Subject: DC-link capacitor with mount for our frequency converter

We build frequency converters and need a screw-terminal aluminium electrolytic capacitor to smooth the DC link, supplied complete with its mount. We expect to take 3,000 a year.

Electrically we need at least 1,800 µF at 450 V DC, with short surges to 495 V, and 10 A of ripple at 100 Hz. The air around it runs from -25 to 85 °C. It sits in a locked cabinet, so open terminals are acceptable. Between the poles, and from live parts or the case to earthed metal, keep 5.5 mm of clearance and 8 mm of creepage. Each unit must pass 2.5 kV to earth.

The capacitor must follow the standard case that our spares follow: 76.9 mm across and 143.2 mm long over its insulation, with a flat floor and no stud. The two M5 terminals are 31.7 mm apart, with 8 mm faces on 10 mm shoulders, 6.5 mm above the rim. They need at least 9.5 mm of usable thread and must take 2 N m. Our busbars are 3 mm thick.

It goes on a vertical steel panel, terminals up, on four M5 screws spaced 90 mm across and 80 mm up. Please stay within 110 mm wide, 100 mm out from the panel and 180 mm high, screws included. The panel is thin, so the whole assembly should weigh no more than 1.3 kg. Cabinets are shipped with everything fitted, and we allow for shocks of 10 g in any direction.

A fitter must be able to change the capacitor with hand tools while the mount stays on the panel. If a capacitor fails and makes gas, the gas must leave in a controlled way before the case opens.

## Design

**What the brief fixes**

The case, terminals and panel holes are given. Open are the inside of the capacitor, its seal and vent, and the way a smooth can is held on a vertical panel. The load cases are:
- 10 A of ripple, continuously
- 2 N m on each terminal
- 10 g on about 1.15 kg, or 113 N
- gas pressure, once, in a fault

**Getting 1,800 µF into a 76.9 mm case**

1. *One roll, 68 mm across with a 12 mm hole.* Each turn is 0.1 mm anode foil, 0.05 mm cathode foil and two 0.15 mm papers, so 0.45 mm. Between radii of 7 and 33 mm that gives π(33² - 7²)/0.45 = 7.26 m of anode. The paper is 116 mm wide and overhangs the anode by 4 mm at each edge, leaving 108 mm. At 0.27 µF/cm² for foil formed at 600 V, this makes about 2,120 µF. The forming voltage covers the 495 V surge.

2. *Three tabs a pole.* Each is 8 x 0.2 mm and feeds a third of the foil. Together they have 4.8 mm², so 10 A is 2.1 A/mm². One tab would carry 6.3 A/mm² and leave long current paths in the foil.

3. *Heat leaves through the floor.* The cathode foil stands 3 mm out of the paper at the bottom and is crushed to 1 mm against the can.

4. *Pegs hold the roll.* One on the can floor and one on the cover each reach 16 mm into its hole. At 10 g the roll, estimated at 610 g, pushes with 60 N. That is 30 N a peg, or 0.2 MPa over 12 x 12 mm. Crossed ribs on the cover bite 1.5 mm into the paper and press the roll down.

**Closing the can, and opening it safely**

5. *An aluminium 1050-H14 can with a 1.2 mm wall and 4 mm floor.* The vent is meant to open at about 8 bar. The wall then sees 0.8 x 36.9/1.2 = 25 MPa and the floor about 0.75 x 0.8 x 34.5²/4² = 45 MPa.

6. *A 9 mm phenolic (bakelite) cover between a rolled groove and a rolled rim.* The rim squeezes a 2.5 mm O-ring to 2 mm, a fifth. The groove still leaves a 70.7 mm bore for the taped roll of 68.4 mm.

7. *Posts moulded into the cover.* A round post riveted through a disc would resist 2 N m by friction alone. A 12 mm hexagon on each post locks it instead. The thread is blind, so it cannot leak.

8. *The vent goes in the cover.* A weakened wall would blow into the sleeve, and the floor is covered by pads. A silicone plug with a skin 3.5 mm across and 1 mm thick bursts instead. It sits in a well, about 5 mm below whatever covers the can.

**Holding a smooth can on a vertical panel**

9. *Clamp it end to end.* A strap round the can would grip through PVC that creeps at 85 °C, and would not press the floor onto anything that takes heat. Four M4 rods instead pull a top plate onto the rim, and the can stands on a bracket's foot.

10. *Rods on a 62 mm square.* They pass the sleeve by 3.4 mm, and a 78 mm plate covers them. Two rods on a centre line with the same gap would stand 43.8 mm from the axis, in front of panel screws at 45 mm.

11. *The top plate is phenolic laminate, 5 mm thick.* The terminal faces then stand 1.5 mm above it. A metal plate would be earthed by the rods, and busbars would pass 1.5 mm over it where 5.5 mm is needed. Two slots of 20 x 10 mm mirror each other, so one lies over the vent whichever way round the plate goes on. A single slot could end up on the wrong side and leave the gas only the 2 mm gap over the cover and the terminal openings.

12. *The bracket is 2.5 mm aluminium 5052-H32.* It weighs about 120 g. Steel of the same thickness would add some 230 g and break the 1.3 kg limit. Ears carry the panel screws outside the can, where a straight driver reaches them. A tongue steps in 6 mm to bear on the plate's edge, and a cable tie lashes the can's top to it.

13. *Clinched standoffs take the rods.* The sheet alone would hold fewer than four M4 threads. The standoffs give 6.5 mm.

14. *Low clamp force.* The nuts get 0.25 N m, about 0.25/(0.2 x 0.004) = 310 N a rod. Plate and foot bow and act as the spring.

15. *Insulation round the can.* A 0.35 mm PVC sleeve laps both ends to a 62 mm opening, over a 0.5 mm PP disc on the floor. A firm silicone pad carries the clamp. A soft one fills the hollow inside the lap, so that heat gets across.

**Making 3,000 a year**

- Bracket: laser cut and folded with an inner radius equal to the thickness; the standoff holes are reamed.
- Top plate: milled from laminate, with round-ended openings.
- Can: impact extruded in one blow, so peg and thick floor come free but nothing may undercut. Groove and rim are rolled later.
- Posts: cold headed, drilled and tapped.
- Cover: compression moulded round the posts, with 1° of draft.
- Vent plug: moulded silicone.
- Tabs: sheared from ribbon. Disc and pads: cut with steel-rule dies. Sleeve: cut from shrink tube.
- Bought: O-ring, standoffs, rods, nuts, washers, terminal screws, cable tie.

**Assembly**

1. Mould the cover round the posts and push in the vent plug from below.
2. Wind foils, papers and tabs; tape and impregnate the roll.
3. Weld the tabs to the posts with the cover held 40 mm over the roll, then lower it so that the tabs fold.
4. Add the O-ring, slide everything into the grooved can and roll the rim.
5. Age at voltage, add the disc and shrink the sleeve.
6. Press the standoffs into the bracket and lock in the rods.
7. Stick down the pads, stand the capacitor on them and fit the plate, either way round.
8. Tighten the nuts crosswise and close the tie.
9. Fit the terminal washers and screws; test the insulation.

**Check against the brief**

- Capacitance: met by calculation, 2,120 µF against 1,800. Surge: to be tested.
- Ripple: I rate it at 11.2 A, which puts 11.2/4.8 = 2.3 A/mm² in the tabs. The core should run about 10 K above the air; to be tested.
- Clearance and creepage: met, provided the busbars leave as described under the weak spots and the sleeve holds as solid insulation. There is 21.7 mm between posts. The shortest creepage from can to bracket is 10 mm, at the tongue, where 8 mm is needed. Straight across, only 0.9 mm parts them, sleeve included; the 2.5 kV test must prove it.
- 2.5 kV and the temperature range: to be tested.
- Case and terminal sizes: met, with 12.8 mm of thread.
- 2 N m: met at thread and hexagon. The screw's 2/(0.2 x 0.005) = 2,000 N over π x 5 x 8.2/2 = 64 mm² of thread is 31 MPa, where 1050-H14 shears near 70 MPa. The hexagon presses the phenolic with some 22 MPa, and that bears over 100 MPa. The rim's grip on the cover is to be tested.
- Panel holes: met, 90 x 80 mm.
- Size: met, 100 mm wide, 88 mm deep and about 160 mm high with bars fitted, within 110 x 100 x 180 mm.
- Mass: met by calculation, 1.15 kg of 1.3 kg.
- 10 g: to be tested. Downwards, the bracket's bend sees about 113 x 45/83 = 61 MPa; outwards, the tie pulls on the tongue. That pull, and the shock on top of the foot's clamp stress, are still to be worked out.
- Exchange: open until the buyer confirms the headroom. Remove bars, nuts and plate, cut the tie and lift the can out over the rods, which takes about 160 mm of free height above it. Each exchange uses up a tie.
- Gas release: to be tested. Burst tests must confirm the vent's 8 bar and that the rim holds beyond it.

Weak spots still open:
- The foot is at an estimated 90 MPa and would yield from about 0.5 N m on the nuts, so a usual M4 torque ruins it. Fitters need a torque driver; unless the buyer agrees to that, the foot must become thicker.
- The earthed tongue stands 0.9 mm above the terminal faces. Flat bars must leave along the terminal line; others must be cranked up. We have yet to ask how the buyer's bars run.
- 1050 is not a high-purity grade, so leakage current after ageing must be measured; if it is high, the plus tabs and post need a purer grade.

design.py (build123d, millimetres) builds the pieces and their assembly, and ends with product, the parts list, where each made piece names the folder of its shop programs. Its other words: bodies: what moves as one, the first standing still; joins: how the copies of a body hold; joints: a tree, each at 0 in the pose drawn; stops: copies that meet at the end of a range; order: each copy with the way it comes from, and how far; show: about six seconds of the product at work; stands: false if it is held, hung or bolted down; mounted: what a wall, door or bench holds; set: formed after fitting; comes_out: pulls right out; part_of: the larger machine; in_place: wound, tied or threaded where it sits; yearly: how many are made in a year; spec: the ratings, loads, sizes and flows of such a product; tools: tool points with their payload; fills: oil, gas, sand, potting or vacuum in a vessel, not drawn.

FILE: design.py
from math import acos, atan2, cos, hypot, radians, sin, sqrt, tan

from build123d import *


UP = (Align.CENTER, Align.CENTER, Align.MIN)
DOWN = (Align.CENTER, Align.CENTER, Align.MAX)

# Bracket: a foot, an upright with four ears, and a tongue joggled in to the plate's edge
SHEET, BEND_R = 2.5, 2.5
FOOT_W, FOOT_CLIP = 80, 5
UPRIGHT_X, UPRIGHT_H = -45, 123  # inner face, shoulder
EAR_SPAN, EAR_TIP, EAR_ROOT = 100, 13, 30
FIX_D, FIX_SPAN, FIX_Z = 5.5, 90, (33, 113)  # ISO 273 holes for M5 chassis screws
TONGUE_W, TONGUE_H, TONGUE_CLIP = 32, 154, 2
JOGGLE_Z, JOGGLE_ANGLE = 122, 35
RELIEF_W, RELIEF_DEPTH = 3, 5

# Top plate
PLATE_W, PLATE_T, PLATE_CLIP = 78, 5, 4
OPENING_D, ROD_HOLE = 19, 5
SLOT_L, SLOT_W, SLOT_X = 20, 10, 15.5

# Tie rods, run home in blind self-clinching standoffs M4
ROD_D, ROD_PITCH, ROD_L, ROD_SPAN = 4, 0.7, 152, 62
STANDOFF_D, STANDOFF_L, CLINCH_HEX = 7.12, 14, 7.9
CLINCH_HOLE = 7.14  # the standard hole for an M4 clinch standoff, +0.08/0: a 9/32 inch reamer
CLINCH_HEAD, CLINCH_NECK_D, CLINCH_NECK_TOP = 0.7, 6.2, 1.7
STANDOFF_BORE = 6.5
NUT_AF, NUT_H = 7, 3.2
CONTACT_BORE, CONTACT_D, CONTACT_T, CONTACT_H, CONTACT_LAND, CONTACT_RIBS = 4.1, 10.2, 0.9, 1.3, 0.8, 36

# A firm pad under the capacitor bears the clamp; a soft one fills the hollow inside the sleeve's lap
PAD_D, PAD_FITTED = 76, 0.9
PAD_T, GAP_PAD_D, GAP_PAD_T = 1, 58, 0.5  # before the clamp squeezes them

# Cable tie round the can and the tongue
TIE_W, TIE_T, TIE_Z = 7.6, 1.6, 137
TIE_HEAD, TIE_LOCK = (7.6, 11.8, 12), (-24, 39)  # the head's sizes, and where the strap's ends meet in it

# Capacitor: heights count from the underside of the can's floor
CASE_D, CASE_L = 76.9, 143.2  # standard case, over the sleeve
SLEEVE_T, SLEEVE_OPEN_D = 0.35, 62  # laps far enough over both ends for 10 of creepage from can to bracket
DISC_D, DISC_T = 72, 0.5
FLOOR_R, RIM_R = 2, 2.4
WALL, FLOOR_T, MOUTH_D = 1.2, 4, 66  # floor and rim outlast the vent
HEEL_W, HEEL_H, PUNCH_R = 2.4, 14, 1  # the wall thickens toward the floor and guides the roll's foot
PEG_L, PEG_POINT, PEG_TIP_D = 16, 4, 7  # a pointed peg on the floor and one on the cover hold the roll by its mandrel hole
GROOVE_DROP, GROOVE_V, GROOVE_R = 9.2, 2.2, 1.6  # 90 degree groove, which the tie spans
GASKET_BORE, GASKET_CORD, GASKET_FITTED = 68, 2.5, 2  # an O-ring, centred and backed by the cover's step
COVER_T, COVER_SINK, COVER_PLAY, COVER_SEAT, DRAFT = 9, 1.6, 0.3, 1.8, 1  # gas escapes over the sunk deck
RIB_T, RIB_L, RIB_ANGLE, RIB_BITE = 3, 64, 45, 1.5

# Winding: each turn is anode, paper, cathode, paper. The cathode stands out below and carries the heat into the floor
WINDING_D, WINDING_BORE, PAPER_W, PAPER_MARGIN = 68, 12, 116, 4
ANODE_T, CATHODE_T, PAPER_T = 0.1, 0.05, 0.15
FORMING_VOLTS, ANODE_UF_CM2 = 600, 0.27  # 0.78 m2 of etched anode foil give 2100 uF
CATHODE_OUT, CATHODE_CRUSHED, PAPER_WRAP = 3, 1, 1  # beyond the paper, as wound and as fitted; plain paper at core and skin
TAPE_T, TAPE_W = 0.2, 100
TAB_W, TAB_T, TAB_R, TAB_DEPTH = 8, 0.2, 0.6, 100  # three foil tabs a pole
TAB_Y = (30, 24, 15)  # each feeds a third of its foil
TAB_FOLD_Y, TAB_RISE = (9, 31), 2.5  # the slack lies in an S; drawn out, it lets the posts stand 40 over the roll for welding

# Vent: a skin of 60 Shore A silicone that bursts at about 8 bar, in a well that leaves it room whichever way the plate lies
VENT_X = SLOT_X
VENT_D, VENT_SEAT, VENT_LEAD, WELL_D = 7, 4, 1, 12
VENT_BORE, VENT_SKIN, VENT_TIGHT = 3.5, 1, 0.4
VENT_FLANGE_D, VENT_LIP, VENT_BEAD_D, VENT_NOSE_D, VENT_NOSE = 12, 2, 8.5, 6, 2

# Terminals: M5 posts at the 31.7 pitch of the 76.9 case
POST_PITCH, POST_RISE = 31.7, 6.5
POST_D, TIP_D, TIP_H, BOSS_D, BOSS_ROOT_D = 10, 8, 2, 11.5, 15
POST_L, KEY_AF, KEY_H, KEY_Z, THREAD_DEPTH = 19, 12, 2.5, 5, 12.8
SCREW_D, SCREW_PITCH, HEAD_D, HEAD_H = 5, 0.8, 8.5, 3.3
SCREW_L = 12  # 1.6 diameters engage over a 3 mm bar
CROSS_L, CROSS_W, CROSS_DEPTH = 5, 0.9, 2.6  # cross recess H2
LOCK_BORE, LOCK_D, LOCK_T, LOCK_TOOTH, LOCK_TEETH = 5.3, 9, 0.8, 1, 14  # toothed outside on plus, inside on minus
BACKED_OFF = 4

TONGUE_X, SLOPE = -PLATE_W / 2, tan(radians(DRAFT))
JOGGLE_RISE = (TONGUE_X - UPRIGHT_X) / tan(radians(JOGGLE_ANGLE))
CAN_D, CAN_H = CASE_D - 2 * SLEEVE_T, CASE_L - 2 * SLEEVE_T - DISC_T
CAN_Z = SHEET + PAD_FITTED + SLEEVE_T + DISC_T
PLATE_Z = SHEET + PAD_FITTED + CASE_L
WINDING_H = CATHODE_CRUSHED + PAPER_W
GROOVE_Z, WINDING_TOP = CAN_H - GROOVE_DROP, FLOOR_T + WINDING_H
COVER_TOP = CAN_H - COVER_SINK
COVER_Z, LEDGE_Z = COVER_TOP - COVER_T, CAN_H - WALL - GASKET_FITTED
POST_TOP = CAN_H + SLEEVE_T + POST_RISE
POST_Z = POST_TOP - POST_L
RODS = [(x * ROD_SPAN / 2, y * ROD_SPAN / 2) for x, y in ((-1, -1), (1, -1), (1, 1), (-1, 1))]
POSTS = [(0, -POST_PITCH / 2), (0, POST_PITCH / 2)]  # plus, minus


def upright_edge():
    """Corners (y, z) along one edge of the upright, from the lower ear to the top of the tongue."""
    side, tip, tongue, (low, high) = FOOT_W / 2, EAR_SPAN / 2, TONGUE_W / 2, FIX_Z
    clip = UPRIGHT_H - high - EAR_TIP / 2
    return [(side, low - EAR_ROOT / 2), (tip, low - EAR_TIP / 2), (tip, low + EAR_TIP / 2), (side, low + EAR_ROOT / 2),
            (side, high - EAR_ROOT / 2), (tip, high - EAR_TIP / 2), (tip, high + EAR_TIP / 2), (tip - clip, UPRIGHT_H),
            (tongue, UPRIGHT_H), (tongue, TONGUE_H - TONGUE_CLIP), (tongue - TONGUE_CLIP, TONGUE_H)]


def strip(plane, corners, radius, thickness, width):
    """A bent strip about its middle line, with that inner bend radius."""
    with BuildPart() as bent:
        with BuildSketch(plane):
            with BuildLine():
                FilletPolyline(corners, radius=radius + thickness / 2)
            trace(line_width=thickness)
        extrude(amount=width / 2, both=True)
    return bent.part


def make_bracket(clinched=True):
    back, front = UPRIGHT_X - SHEET / 2, TONGUE_X - SHEET / 2
    angle = strip(Plane.XZ, [(FOOT_W / 2, SHEET / 2), (back, SHEET / 2), (back, SHEET + 2 * BEND_R)], BEND_R, SHEET, FOOT_W)
    root, standoff = UPRIGHT_H - RELIEF_DEPTH, make_standoff()
    tongue = strip(Plane.XZ, [(back, root), (back, JOGGLE_Z), (front, JOGGLE_Z + JOGGLE_RISE), (front, TONGUE_H)], BEND_R, SHEET, TONGUE_W)
    with BuildPart() as bracket:
        add(angle)
        chamfer(bracket.edges().filter_by(Axis.Z).group_by(Axis.X)[-1], FOOT_CLIP)
        with BuildSketch(Plane.YZ.offset(UPRIGHT_X)):
            Polygon((0, SHEET + BEND_R), (FOOT_W / 2, SHEET + BEND_R), *upright_edge()[:-2], (TONGUE_W / 2, root), (0, root), align=None)
            with Locations(((TONGUE_W + RELIEF_W) / 2, UPRIGHT_H)):
                SlotOverall(2 * RELIEF_DEPTH, RELIEF_W, rotation=90, mode=Mode.SUBTRACT)
            with Locations([(FIX_SPAN / 2, z) for z in FIX_Z]):
                Circle(FIX_D / 2, mode=Mode.SUBTRACT)
            mirror(about=Plane.YZ)
        extrude(amount=SHEET, dir=(-1, 0, 0))
        add(tongue)
        chamfer(bracket.edges().filter_by(Axis.X).group_by(Axis.Z)[-1], TONGUE_CLIP)
        with Locations(RODS):
            if clinched:  # each standoff's head sinks in flush and drives the sheet into its groove
                add(standoff, mode=Mode.SUBTRACT)
            else:
                Hole(CLINCH_HOLE / 2, SHEET)
    return bracket.part


def make_top_plate():
    with BuildPart() as plate:
        with BuildSketch() as outline:
            Rectangle(PLATE_W, PLATE_W)
            chamfer(outline.vertices(), PLATE_CLIP)
            with Locations((-SLOT_X, 0), (SLOT_X, 0)):  # one leaves the vent free, whichever way round the plate lies
                SlotOverall(SLOT_L, SLOT_W, mode=Mode.SUBTRACT)
        extrude(amount=PLATE_T)
        with Locations(POSTS):
            Hole(OPENING_D / 2)
        with Locations(RODS):
            Hole(ROD_HOLE / 2)
    return plate.part


def can_outline(foot=0):
    """The closed can seen from the side, from that height up."""
    with BuildSketch() as outline:
        with Locations((0, foot)):
            Rectangle(CAN_D, CAN_H - foot, align=(Align.CENTER, Align.MIN))
        with Locations((-CAN_D / 2, GROOVE_Z), (CAN_D / 2, GROOVE_Z)):
            RegularPolygon(GROOVE_V, 4, mode=Mode.SUBTRACT)
        fillet(outline.vertices().filter_by_position(Axis.Y, CAN_H / 2, CAN_H - RIM_R), GROOVE_R)
        fillet(outline.vertices().group_by(Axis.Y)[-1], RIM_R)
        fillet(outline.vertices().group_by(Axis.Y)[0], FLOOR_R)
    return outline.sketch


def skin(outside, inside, top_d, foot_d=0):
    """The round shell between two outlines, with an opening at the top and, if given, at the foot."""
    with BuildPart() as shell:
        with BuildSketch(Plane.XZ):
            add(outside)
            add(inside, mode=Mode.SUBTRACT)
            with Locations((0, CAN_H)):
                Rectangle(top_d, CAN_H, mode=Mode.SUBTRACT)
            if foot_d:
                Rectangle(foot_d, CAN_H, mode=Mode.SUBTRACT)
            split(bisect_by=Plane.YZ)
        revolve(axis=Axis.Z)
    return shell.part


def can_room(outline):
    """The room in a can of that outline, over the thick floor with its peg and heel."""
    bore, peg, tip = CAN_D / 2 - WALL, WINDING_BORE / 2, FLOOR_T + PEG_L
    inside = offset(outline, -WALL, kind=Kind.INTERSECTION)
    with BuildSketch() as room:
        Polygon((0, tip), (PEG_TIP_D / 2, tip), (peg, tip - PEG_POINT), (peg, FLOOR_T), (bore - HEEL_W, FLOOR_T), (bore, FLOOR_T + HEEL_H),
                (bore, 2 * CAN_H), (0, 2 * CAN_H), align=None)
        fillet(room.vertices().group_by(Axis.Y)[0], PUNCH_R)
        add(inside, mode=Mode.INTERSECT)
    return room.sketch


def make_can():
    outline = can_outline()
    return skin(outline, can_room(outline), MOUTH_D)


def make_sleeve():
    outline = can_outline(-DISC_T)
    return skin(offset(outline, SLEEVE_T), outline, SLEEVE_OPEN_D, SLEEVE_OPEN_D)


def ring(bore, outside, height):
    with BuildPart() as piece:
        Cylinder(outside / 2, height, align=UP)
        if bore:
            Hole(bore / 2)
    return piece.part


def make_base_disc():
    return ring(0, DISC_D, DISC_T)


def make_thermal_pad():
    return ring(0, PAD_D, PAD_T)


def make_gap_pad():
    return ring(0, GAP_PAD_D, GAP_PAD_T)


def make_gasket():
    with BuildPart() as gasket:
        Torus((GASKET_BORE + GASKET_CORD) / 2, GASKET_CORD / 2)
    return gasket.part


def make_tape():
    return ring(WINDING_D, WINDING_D + 2 * TAPE_T, TAPE_W)


def cover_ribs():
    """Two crossed ribs under the cover that hold the winding down, stop it turning and part the poles, and the peg that wedges into it."""
    shank = COVER_Z - WINDING_TOP + PEG_L - PEG_POINT
    with BuildPart() as ribs:
        for turn in (RIB_ANGLE, -RIB_ANGLE):
            with BuildSketch():
                SlotOverall(RIB_L, RIB_T, rotation=turn)
            extrude(amount=WINDING_TOP - RIB_BITE - COVER_Z, taper=DRAFT)
        with Locations((0, 0, -shank)):
            Cone(WINDING_BORE / 2, WINDING_BORE / 2 + shank * SLOPE, shank, align=UP)
            Cone(PEG_TIP_D / 2, WINDING_BORE / 2, PEG_POINT, align=DOWN)
    return ribs.part


def make_winding():
    with BuildPart() as winding:  # anode foil, cathode foil and soaked papers as one roll
        Cylinder(WINDING_D / 2 - PAPER_WRAP, CATHODE_CRUSHED, align=UP)  # the cathode's edge
        Hole(WINDING_BORE / 2 + PAPER_WRAP)
        with Locations((0, 0, CATHODE_CRUSHED)):
            Cylinder(WINDING_D / 2, PAPER_W, align=UP)
        Hole(WINDING_BORE / 2)
        with Locations([(0, side * y, WINDING_H) for y in TAB_Y for side in (-1, 1)]):  # the soft tabs follow their turns; drawn flat
            Box(TAB_W, TAB_T, TAB_DEPTH, align=DOWN, mode=Mode.SUBTRACT)
        with Locations((0, 0, COVER_Z - FLOOR_T)):  # wound flat: ribs and peg press these dents into the paper
            add(cover_ribs(), mode=Mode.SUBTRACT)
    return winding.part


def tab_path(layer):
    """Corners (y, z) of a tab's middle line above the roll: up, inward, outward, and back under the post. Layer 0 touches the post."""
    top, nest, (inner, outer) = POST_Z - WINDING_TOP - TAB_T / 2, layer * TAB_T, TAB_FOLD_Y
    low, middle = TAB_RISE - nest, (TAB_RISE + top) / 2 + nest
    return [(TAB_Y[layer], -TAB_DEPTH), (TAB_Y[layer], low), (inner - nest, low), (inner - nest, middle), (outer - nest, middle),
            (outer - nest, top - nest), ((POST_PITCH - POST_D) / 2, top - nest)]


def make_outer_tab():
    return strip(Plane.YZ, tab_path(0), TAB_R, TAB_T, TAB_W)


def make_middle_tab():
    return strip(Plane.YZ, tab_path(1), TAB_R, TAB_T, TAB_W)


def make_inner_tab():
    return strip(Plane.YZ, tab_path(2), TAB_R, TAB_T, TAB_W)


def make_terminal_post(tapped=True):
    with BuildPart() as post:
        Cylinder(POST_D / 2, POST_L - TIP_H, align=UP)
        Cylinder(TIP_D / 2, POST_L, align=UP)
        with BuildSketch(Plane.XY.offset(KEY_Z)):  # keys the post in the cover against torque and pull
            RegularPolygon(KEY_AF / 2, 6, major_radius=False)
        extrude(amount=KEY_H)
        if tapped:
            with Locations((0, 0, POST_L)):
                Hole(SCREW_D / 2, THREAD_DEPTH)
                Hole((SCREW_D - SCREW_PITCH) / 2, THREAD_DEPTH + 3 * SCREW_PITCH)
    return post.part


def make_cover(pockets=True):
    edge, step, ledge, well = CAN_D / 2 - WALL - COVER_PLAY, GASKET_BORE / 2, LEDGE_Z - COVER_Z, COVER_T - VENT_SEAT
    seat = GROOVE_Z + GROOVE_V + WALL * (sqrt(2) - 1) - COVER_PLAY - COVER_Z  # top of the chamfer that lies on the groove's flank
    neck, peg = seat - COVER_SEAT, COVER_Z - WINDING_TOP + PEG_L
    with BuildPart() as cover:
        with BuildSketch(Plane.XZ):
            Polygon((0, 0), (edge - COVER_SEAT - neck * SLOPE, 0), (edge - COVER_SEAT, neck), (edge, seat), (edge - (ledge - seat) * SLOPE, ledge),
                    (step, ledge), (step - (COVER_T - ledge) * SLOPE, COVER_T), (0, COVER_T), align=None)
        revolve(axis=Axis.Z)
        add(cover_ribs())
        Cone(PEG_TIP_D / 3, PEG_TIP_D / 3 - peg * SLOPE, peg, align=DOWN, mode=Mode.SUBTRACT)
        with Locations([(x, y, COVER_T) for x, y in POSTS]):
            Cone(BOSS_ROOT_D / 2, BOSS_D / 2, POST_TOP - TIP_H - COVER_TOP, align=UP)
        with Locations((VENT_X, 0, 0)):
            Cone(VENT_D / 2 + VENT_LEAD, VENT_D / 2, VENT_LEAD, align=UP, mode=Mode.SUBTRACT)
            Hole(VENT_D / 2)
        with Locations((VENT_X, 0, VENT_SEAT)):
            Cone(WELL_D / 2, WELL_D / 2 + well * SLOPE, well, align=UP, mode=Mode.SUBTRACT)
        if pockets:
            with Locations([(x, y, POST_Z - COVER_Z) for x, y in POSTS]):
                add(make_terminal_post(tapped=False), mode=Mode.SUBTRACT)
    return cover.part


def make_vent_plug():
    with BuildPart() as plug:
        Cylinder(VENT_FLANGE_D / 2, VENT_LIP, align=DOWN)  # gas pressure seats this flange
        Cylinder((VENT_D + VENT_TIGHT) / 2, VENT_SEAT, align=UP)
        with Locations((0, 0, VENT_SEAT)):
            Cone(VENT_BEAD_D / 2, VENT_NOSE_D / 2, VENT_NOSE, align=UP)  # leads the plug in; its middle is the skin that bursts
        with Locations((0, 0, -VENT_LIP)):
            Cylinder(VENT_BORE / 2, VENT_LIP + VENT_SEAT + VENT_NOSE - VENT_SKIN, align=UP, mode=Mode.SUBTRACT)
        fillet(plug.edges().sort_by(Axis.Z)[-1], 0.5)
    return plug.part


def make_standoff():
    with BuildPart() as standoff:
        with BuildSketch():
            RegularPolygon(CLINCH_HEX / 2, 6, major_radius=False)
        extrude(amount=CLINCH_HEAD)
        Cylinder(CLINCH_NECK_D / 2, CLINCH_NECK_TOP, align=UP)
        with Locations((0, 0, STANDOFF_L)):
            Cylinder(STANDOFF_D / 2, STANDOFF_L - CLINCH_NECK_TOP, align=DOWN)
        chamfer(standoff.edges().sort_by(Axis.Z)[-1], 0.3)
        with Locations((0, 0, STANDOFF_L)):
            Hole(ROD_D / 2, STANDOFF_BORE)
    return standoff.part


def make_tie_rod():
    with BuildPart() as rod:
        Cylinder(ROD_D / 2, ROD_L, align=DOWN)
        chamfer(rod.edges().filter_by(GeomType.CIRCLE), 0.45)
    return rod.part


def make_nut():
    with BuildPart() as nut:
        Cylinder(NUT_AF / 2 + 0.6, NUT_H, align=UP)
        chamfer(nut.edges().filter_by(GeomType.CIRCLE), 0.65)
        with BuildSketch():
            RegularPolygon(NUT_AF / 2, 6, major_radius=False)
        extrude(amount=NUT_H, mode=Mode.INTERSECT)
        Hole(ROD_D / 2)
    return nut.part


def make_contact_washer():
    bore, rim = CONTACT_BORE / 2, CONTACT_D / 2
    with BuildPart() as washer:
        with BuildSketch(Plane.XZ):
            Polygon((bore, CONTACT_H - CONTACT_T), (rim - CONTACT_LAND, 0), (rim, 0), (rim, CONTACT_T), (bore + CONTACT_LAND, CONTACT_H),
                    (bore, CONTACT_H), align=None)
        revolve(axis=Axis.Z)
        with Locations((0, 0, CONTACT_T)), PolarLocations(rim - 1.4, CONTACT_RIBS):
            Box(1.2, 0.2, CONTACT_H, align=UP, mode=Mode.SUBTRACT)
    return washer.part


def serrated_washer(edge_d):
    with BuildPart() as washer:  # its twisted teeth are drawn pressed flat
        Cylinder(LOCK_D / 2, LOCK_T, align=UP)
        Hole(LOCK_BORE / 2)
        with PolarLocations(edge_d / 2, LOCK_TEETH):
            Box(2 * LOCK_TOOTH, 0.3, LOCK_T, rotation=(0, 0, 20), align=UP, mode=Mode.SUBTRACT)
    return washer.part


def make_fan_washer():
    return serrated_washer(LOCK_D)


def make_lock_washer():
    return serrated_washer(LOCK_BORE)


def make_terminal_screw():
    with BuildPart() as screw:
        Cylinder(HEAD_D / 2, HEAD_H, align=UP)
        fillet(screw.edges().sort_by(Axis.Z)[-1], HEAD_H / 2)
        Cylinder(SCREW_D / 2, SCREW_L, align=DOWN)
        chamfer(screw.edges().sort_by(Axis.Z)[0], 0.5)
        for plane in (Plane.XZ, Plane.YZ):
            with BuildSketch(plane), Locations((0, HEAD_H - CROSS_DEPTH / 2)):
                Trapezoid(CROSS_L, CROSS_DEPTH, 55, rotation=180)
            extrude(amount=CROSS_W / 2, both=True, mode=Mode.SUBTRACT)
        with BuildSketch(Plane.XY.offset(HEAD_H)):
            RegularPolygon(2 * CROSS_W, 4)
        extrude(amount=-CROSS_DEPTH, taper=15, mode=Mode.SUBTRACT)
    return screw.part


def tangent(point, side):
    """Where a taut strap from that point meets the sleeve."""
    angle = atan2(point[1], point[0]) + side * acos(CASE_D / 2 / hypot(*point))
    return CASE_D / 2 * cos(angle), CASE_D / 2 * sin(angle)


def make_cable_tie():
    far, near = [(TONGUE_X - SHEET, side * TONGUE_W / 2) for side in (1, -1)]
    with BuildSketch() as bundle:  # can, tongue, and the corner at the head
        Circle(CASE_D / 2)
        Polygon(tangent(far, -1), far, near, tangent(near, 1), align=None)
        Polygon((0, 0), tangent(TIE_LOCK, -1), TIE_LOCK, (TIE_LOCK[0], 0), align=None)
    with BuildPart() as tie:
        with Locations((TIE_LOCK[0] - TIE_T / 2, TIE_LOCK[1] + TIE_T / 2)):
            Box(*TIE_HEAD)
            fillet(tie.edges().filter_by(Axis.X), 2)
            Box(TIE_HEAD[0], 2 * TIE_T, TIE_W + 0.6, mode=Mode.SUBTRACT)
            Box(TIE_HEAD[0], TIE_T, TIE_W)  # the tail, cut flush
        with BuildSketch():
            offset(bundle.sketch, TIE_T)
            add(bundle.sketch, mode=Mode.SUBTRACT)
        extrude(amount=TIE_W / 2, both=True)
    return tie.part


if __name__ == "__main__":
    standoff, rod, contact_washer, nut = make_standoff(), make_tie_rod(), make_contact_washer(), make_nut()
    post, screw = make_terminal_post(), make_terminal_screw()
    outer_tab, middle_tab, inner_tab = make_outer_tab(), make_middle_tab(), make_inner_tab()
    poles = [Location((0, 0, CAN_Z + WINDING_TOP), (0, 0, turn)) for turn in (180, 0)]
    plate_top, head_z = PLATE_Z + PLATE_T, CAN_Z + POST_TOP + LOCK_T
    assembly = Compound(children=[
        Location((0, 0, 0)) * make_bracket(),  # Bracket-1
        *[Location((x, y, 0)) * standoff for x, y in RODS],  # Standoff
        *[Location((x, y, STANDOFF_L - STANDOFF_BORE + ROD_L)) * rod for x, y in RODS],  # Tie rod
        Location((0, 0, SHEET)) * make_thermal_pad(),  # Thermal pad-1
        Location((0, 0, CAN_Z - DISC_T - GAP_PAD_T)) * make_gap_pad(),  # Gap pad-1
        Location((0, 0, CAN_Z)) * make_sleeve(),  # Sleeve-1
        Location((0, 0, CAN_Z - DISC_T)) * make_base_disc(),  # Base disc-1
        Location((0, 0, CAN_Z)) * make_can(),  # Can-1
        Location((0, 0, CAN_Z + FLOOR_T)) * make_winding(),  # Winding-1
        Location((0, 0, CAN_Z + WINDING_TOP - (PAPER_W + TAPE_W) / 2)) * make_tape(),  # Tape-1
        *[pole * outer_tab for pole in poles],  # Outer tab
        *[pole * middle_tab for pole in poles],  # Middle tab
        *[pole * inner_tab for pole in poles],  # Inner tab
        *[Location((x, y, CAN_Z + POST_Z)) * post for x, y in POSTS],  # Terminal post
        Location((0, 0, CAN_Z + COVER_Z)) * make_cover(),  # Cover-1
        Location((VENT_X, 0, CAN_Z + COVER_Z)) * make_vent_plug(),  # Vent plug-1
        Location((0, 0, CAN_Z + LEDGE_Z + GASKET_FITTED / 2)) * make_gasket(),  # Gasket-1
        Location((0, 0, TIE_Z)) * make_cable_tie(),  # Cable tie-1
        Location((0, 0, PLATE_Z)) * make_top_plate(),  # Top plate-1
        *[Location((x, y, plate_top)) * contact_washer for x, y in RODS],  # Contact washer
        *[Location((x, y, plate_top + CONTACT_H)) * nut for x, y in RODS],  # Nut
        Location((*POSTS[0], CAN_Z + POST_TOP)) * make_fan_washer(),  # Fan washer-1
        Location((*POSTS[1], CAN_Z + POST_TOP)) * make_lock_washer(),  # Lock washer-1
        Location((*POSTS[0], head_z), (0, 0, 25)) * screw,  # Terminal screw-1
        Location((*POSTS[1], head_z + BACKED_OFF * SCREW_PITCH), (0, 0, 10)) * screw,  # Terminal screw-2
    ])


def thread(male, d, pitch, start, end):
    return [{"male": male, "d": d, "pitch": pitch, "from": [0, 0, start], "to": [0, 0, end]}]


def copies(name, count):
    return [f"{name}-{n}" for n in range(1, count + 1)]


def put(names, travel, way=1):
    return {"put": names, "from": [0, 0, way], "travel": travel}


OPEN = 360 * BACKED_OFF
OUT = 360 * (SCREW_L - LOCK_T) / SCREW_PITCH
TABS = ["Outer tab", "Middle tab", "Inner tab"]
product = {
    "name": "Screw-terminal electrolytic capacitor 2000 uF 450 V in a tie-rod mount",
    "yearly": 3000,
    "part_of": "frequency converter",
    "pieces": {
        "Bracket": {"folder": "bracket", "material": "aluminium 5052-H32", "finish": "aluminium", "set": True},
        "Top plate": {"folder": "top_plate", "material": "phenolic laminate", "finish": "#7b4630 plastic"},
        "Thermal pad": {"folder": "thermal_pad", "material": "silicone", "finish": "#dedbd0 rubber"},  # heat-conducting, on glass cloth
        "Gap pad": {"folder": "gap_pad", "material": "silicone", "finish": "grey rubber"},  # a soft, heat-conducting grade
        "Can": {"folder": "can", "material": "aluminium 1050-H14", "finish": "aluminium", "set": True},
        "Sleeve": {"folder": "sleeve", "material": "PVC", "finish": "black plastic", "set": True},  # a shrink grade for 105 C
        "Base disc": {"folder": "base_disc", "material": "PP", "finish": "black plastic"},
        "Winding": {"folder": "winding", "material": "aluminium winding", "finish": "#b3a585 plastic"},  # foil comes etched and formed
        "Tape": {"folder": "tape", "material": "insulation winding", "finish": "#e6e2cf plastic"},  # adhesive PP film
        **{name: {"folder": name.lower().replace(" ", "_"), "material": "aluminium 1050-H14", "finish": "aluminium", "set": True}
           for name in TABS},
        "Terminal post": {"folder": "terminal_post", "material": "aluminium 1050-H14", "finish": "aluminium",
                          "threads": thread(False, SCREW_D, SCREW_PITCH, POST_L, POST_L - THREAD_DEPTH)},
        "Cover": {"folder": "cover", "material": "bakelite", "finish": "black plastic"},  # glass-filled phenolic
        "Vent plug": {"folder": "vent_plug", "material": "silicone", "finish": "white rubber"},
        "Gasket": {"bought": f"ORING {GASKET_BORE}x{GASKET_CORD}", "material": "rubber EPDM", "finish": "black rubber"},
        "Standoff": {"bought": "self-clinching standoff M4 x 14, blind, steel", "material": "zinc steel", "finish": "zinc steel", "grams": 3.9,
                     "threads": thread(False, ROD_D, ROD_PITCH, STANDOFF_L, STANDOFF_L - STANDOFF_BORE)},
        "Tie rod": {"bought": f"ROD M{ROD_D}x{ROD_L}", "finish": "zinc steel"},
        "Nut": {"bought": f"ISO4032 M{ROD_D}", "finish": "zinc steel"},
        "Contact washer": {"bought": "ribbed conical spring washer M4, NF E 25-511 M", "material": "spring steel", "finish": "zinc steel", "grams": 0.5},
        "Fan washer": {"bought": "serrated lock washer M5, outer teeth, 5.3 x 9", "material": "spring steel", "finish": "nickel", "grams": 0.3},
        "Lock washer": {"bought": "serrated lock washer M5, inner teeth, 5.3 x 9", "material": "spring steel", "finish": "nickel", "grams": 0.3},
        "Terminal screw": {"bought": "pan head terminal screw M5 x 12, cross recess H2, head 8.5", "material": "steel", "finish": "nickel", "grams": 3,
                           "threads": thread(True, SCREW_D, SCREW_PITCH, 0, -SCREW_L)},
        "Cable tie": {"bought": "nylon cable tie 7.6 wide, 370 long, closed round can and tongue", "material": "pa66", "finish": "#e8e4b4 plastic", "grams": 4.6},
    },
    "bodies": {"mount": ["Bracket-1"], "plus screw": ["Terminal screw-1"], "minus screw": ["Terminal screw-2"]},
    "joins": [
        *[[name, "Bracket-1", "press"] for name in copies("Standoff", 4)],  # clinched: held by head and groove, not by interference
        *[["Cover-1", name, "overmould"] for name in copies("Terminal post", 2)],
        *[[f"{tab}-{n}", "Winding-1", "weld"] for tab in TABS for n in (1, 2)],  # cold welds, plus to the anode foil and minus to the cathode foil
        *[[f"{tab}-{n}", f"{above}-{n}", "weld"] for tab, above in zip(TABS, ["Terminal post", *TABS]) for n in (1, 2)],  # one ultrasonic weld a pole
        ["Tape-1", "Winding-1", "glue"],
        ["Vent plug-1", "Cover-1", "snap"],
        ["Can-1", "Cover-1", "crimp"],  # between groove and rolled rim, through the gasket
        ["Thermal pad-1", "Bracket-1", "glue"],  # both pads come with a back of silicone adhesive
        ["Gap pad-1", "Thermal pad-1", "glue"],
        ["Cable tie-1", "Sleeve-1", "tie"],  # one loop, kept taut by its ratchet
        ["Cable tie-1", "Bracket-1", "tie"],
    ],
    "joints": [
        {"name": "plus", "type": "screw", "on": "mount", "moves": "plus screw", "at": [*POSTS[0], CAN_Z + POST_TOP], "axis": [0, 0, 1],
         "pitch": SCREW_PITCH, "range": [0, OUT], "comes_out": True},
        {"name": "minus", "type": "screw", "on": "mount", "moves": "minus screw", "at": [*POSTS[1], CAN_Z + POST_TOP], "axis": [0, 0, 1],
         "pitch": SCREW_PITCH, "range": [-OPEN, OUT - OPEN], "comes_out": True},
    ],
    "stops": [{"joint": "plus", "at": 0, "between": ["Terminal screw-1", "Fan washer-1"]},
              {"joint": "minus", "at": -OPEN, "between": ["Terminal screw-2", "Lock washer-1"]}],
    "order": [
        {"group": "deck", "steps": [
            {"put": copies("Terminal post", 2)},
            put(["Cover-1"], 40),  # moulded round the posts
            put(["Vent plug-1"], 30, -1)]},
        {"group": "capacitor", "steps": [
            *[{"put": copies(tab, 2), "from": [1, 0, 0], "travel": 20} for tab in TABS],  # flat, onto the foils as these run into the roll
            {"put": ["Winding-1"], "in_place": "wound"},
            {"put": ["Tape-1"], "in_place": "wound"},
            put(["@deck"], 40),  # held up while the welding horn reaches in from the side, then lowered as the tabs fold
            put(["Gasket-1"], 15),
            put(["Can-1"], 160, -1),  # grooved before the cover goes in; the rim is rolled after, and the unit aged at voltage
            put(["Base disc-1"], 10, -1),
            put(["Sleeve-1"], 170, -1)]},
        {"put": copies("Standoff", 4)},
        put(["Bracket-1"], 20),  # pressed down onto the standoffs' heads
        put(copies("Tie rod", 4), 160),  # run home with a stud driver and high-strength thread lock
        put(["Thermal pad-1"], 170),
        put(["Gap pad-1"], 170),
        put(["@capacitor"], 170),
        put(["Top plate-1"], 20),
        put(copies("Contact washer", 4), 15),
        put(copies("Nut", 4), 15),  # crosswise to 0.25 N m (310 N a rod), with low-strength thread lock; plate and foot bow and are the spring
        {"put": ["Cable tie-1"], "in_place": "tied"},
        put(["Fan washer-1", "Lock washer-1"], 15),
        put(copies("Terminal screw", 2), 20),
    ],
    "show": [{"move": {"plus": 1.5 * OPEN, "minus": OPEN / 2}, "seconds": 3}, {"move": {"plus": 0, "minus": -OPEN}, "seconds": 3}],
    "fills": [{"in": "Can-1", "of": "glycol electrolyte", "litres": 0.01}],  # only what drains: the rest counts in the soaked winding
    "stands": False, "mounted": ["Bracket-1"],  # in service its chassis screws hold and earth it; on a bench it stands on its foot
    # Volts are DC, amps and hertz the ripple. Fuse, precharge, bleeder and touch guard belong to the converter
    "spec": {"volts": 450, "amps": 11.2, "hz": 100, "ka": 10, "watts_lost": 5.4, "cooling": "AN", "ip": 0, "celsius": [-25, 85], "grams": 1150,
             "size": [FOOT_W / 2 - UPRIGHT_X + SHEET, EAR_SPAN, 161],
             "mates": [["Terminal post-1", "M5"], ["Terminal post-2", "M5"], ["Sleeve-1", "capacitor can 76.9"], ["Bracket-1", "holes 90"]],  # 90 x 80
             "swap": {"pull": [0, 0, 1], "grip": "Sleeve-1", "live": False, "tools": True},
             "loads": [{"in": "Can-1", "bar": 8}, {"joint": "plus", "newton_metres": 2}]},  # the vent's pressure, met once in a fault
}
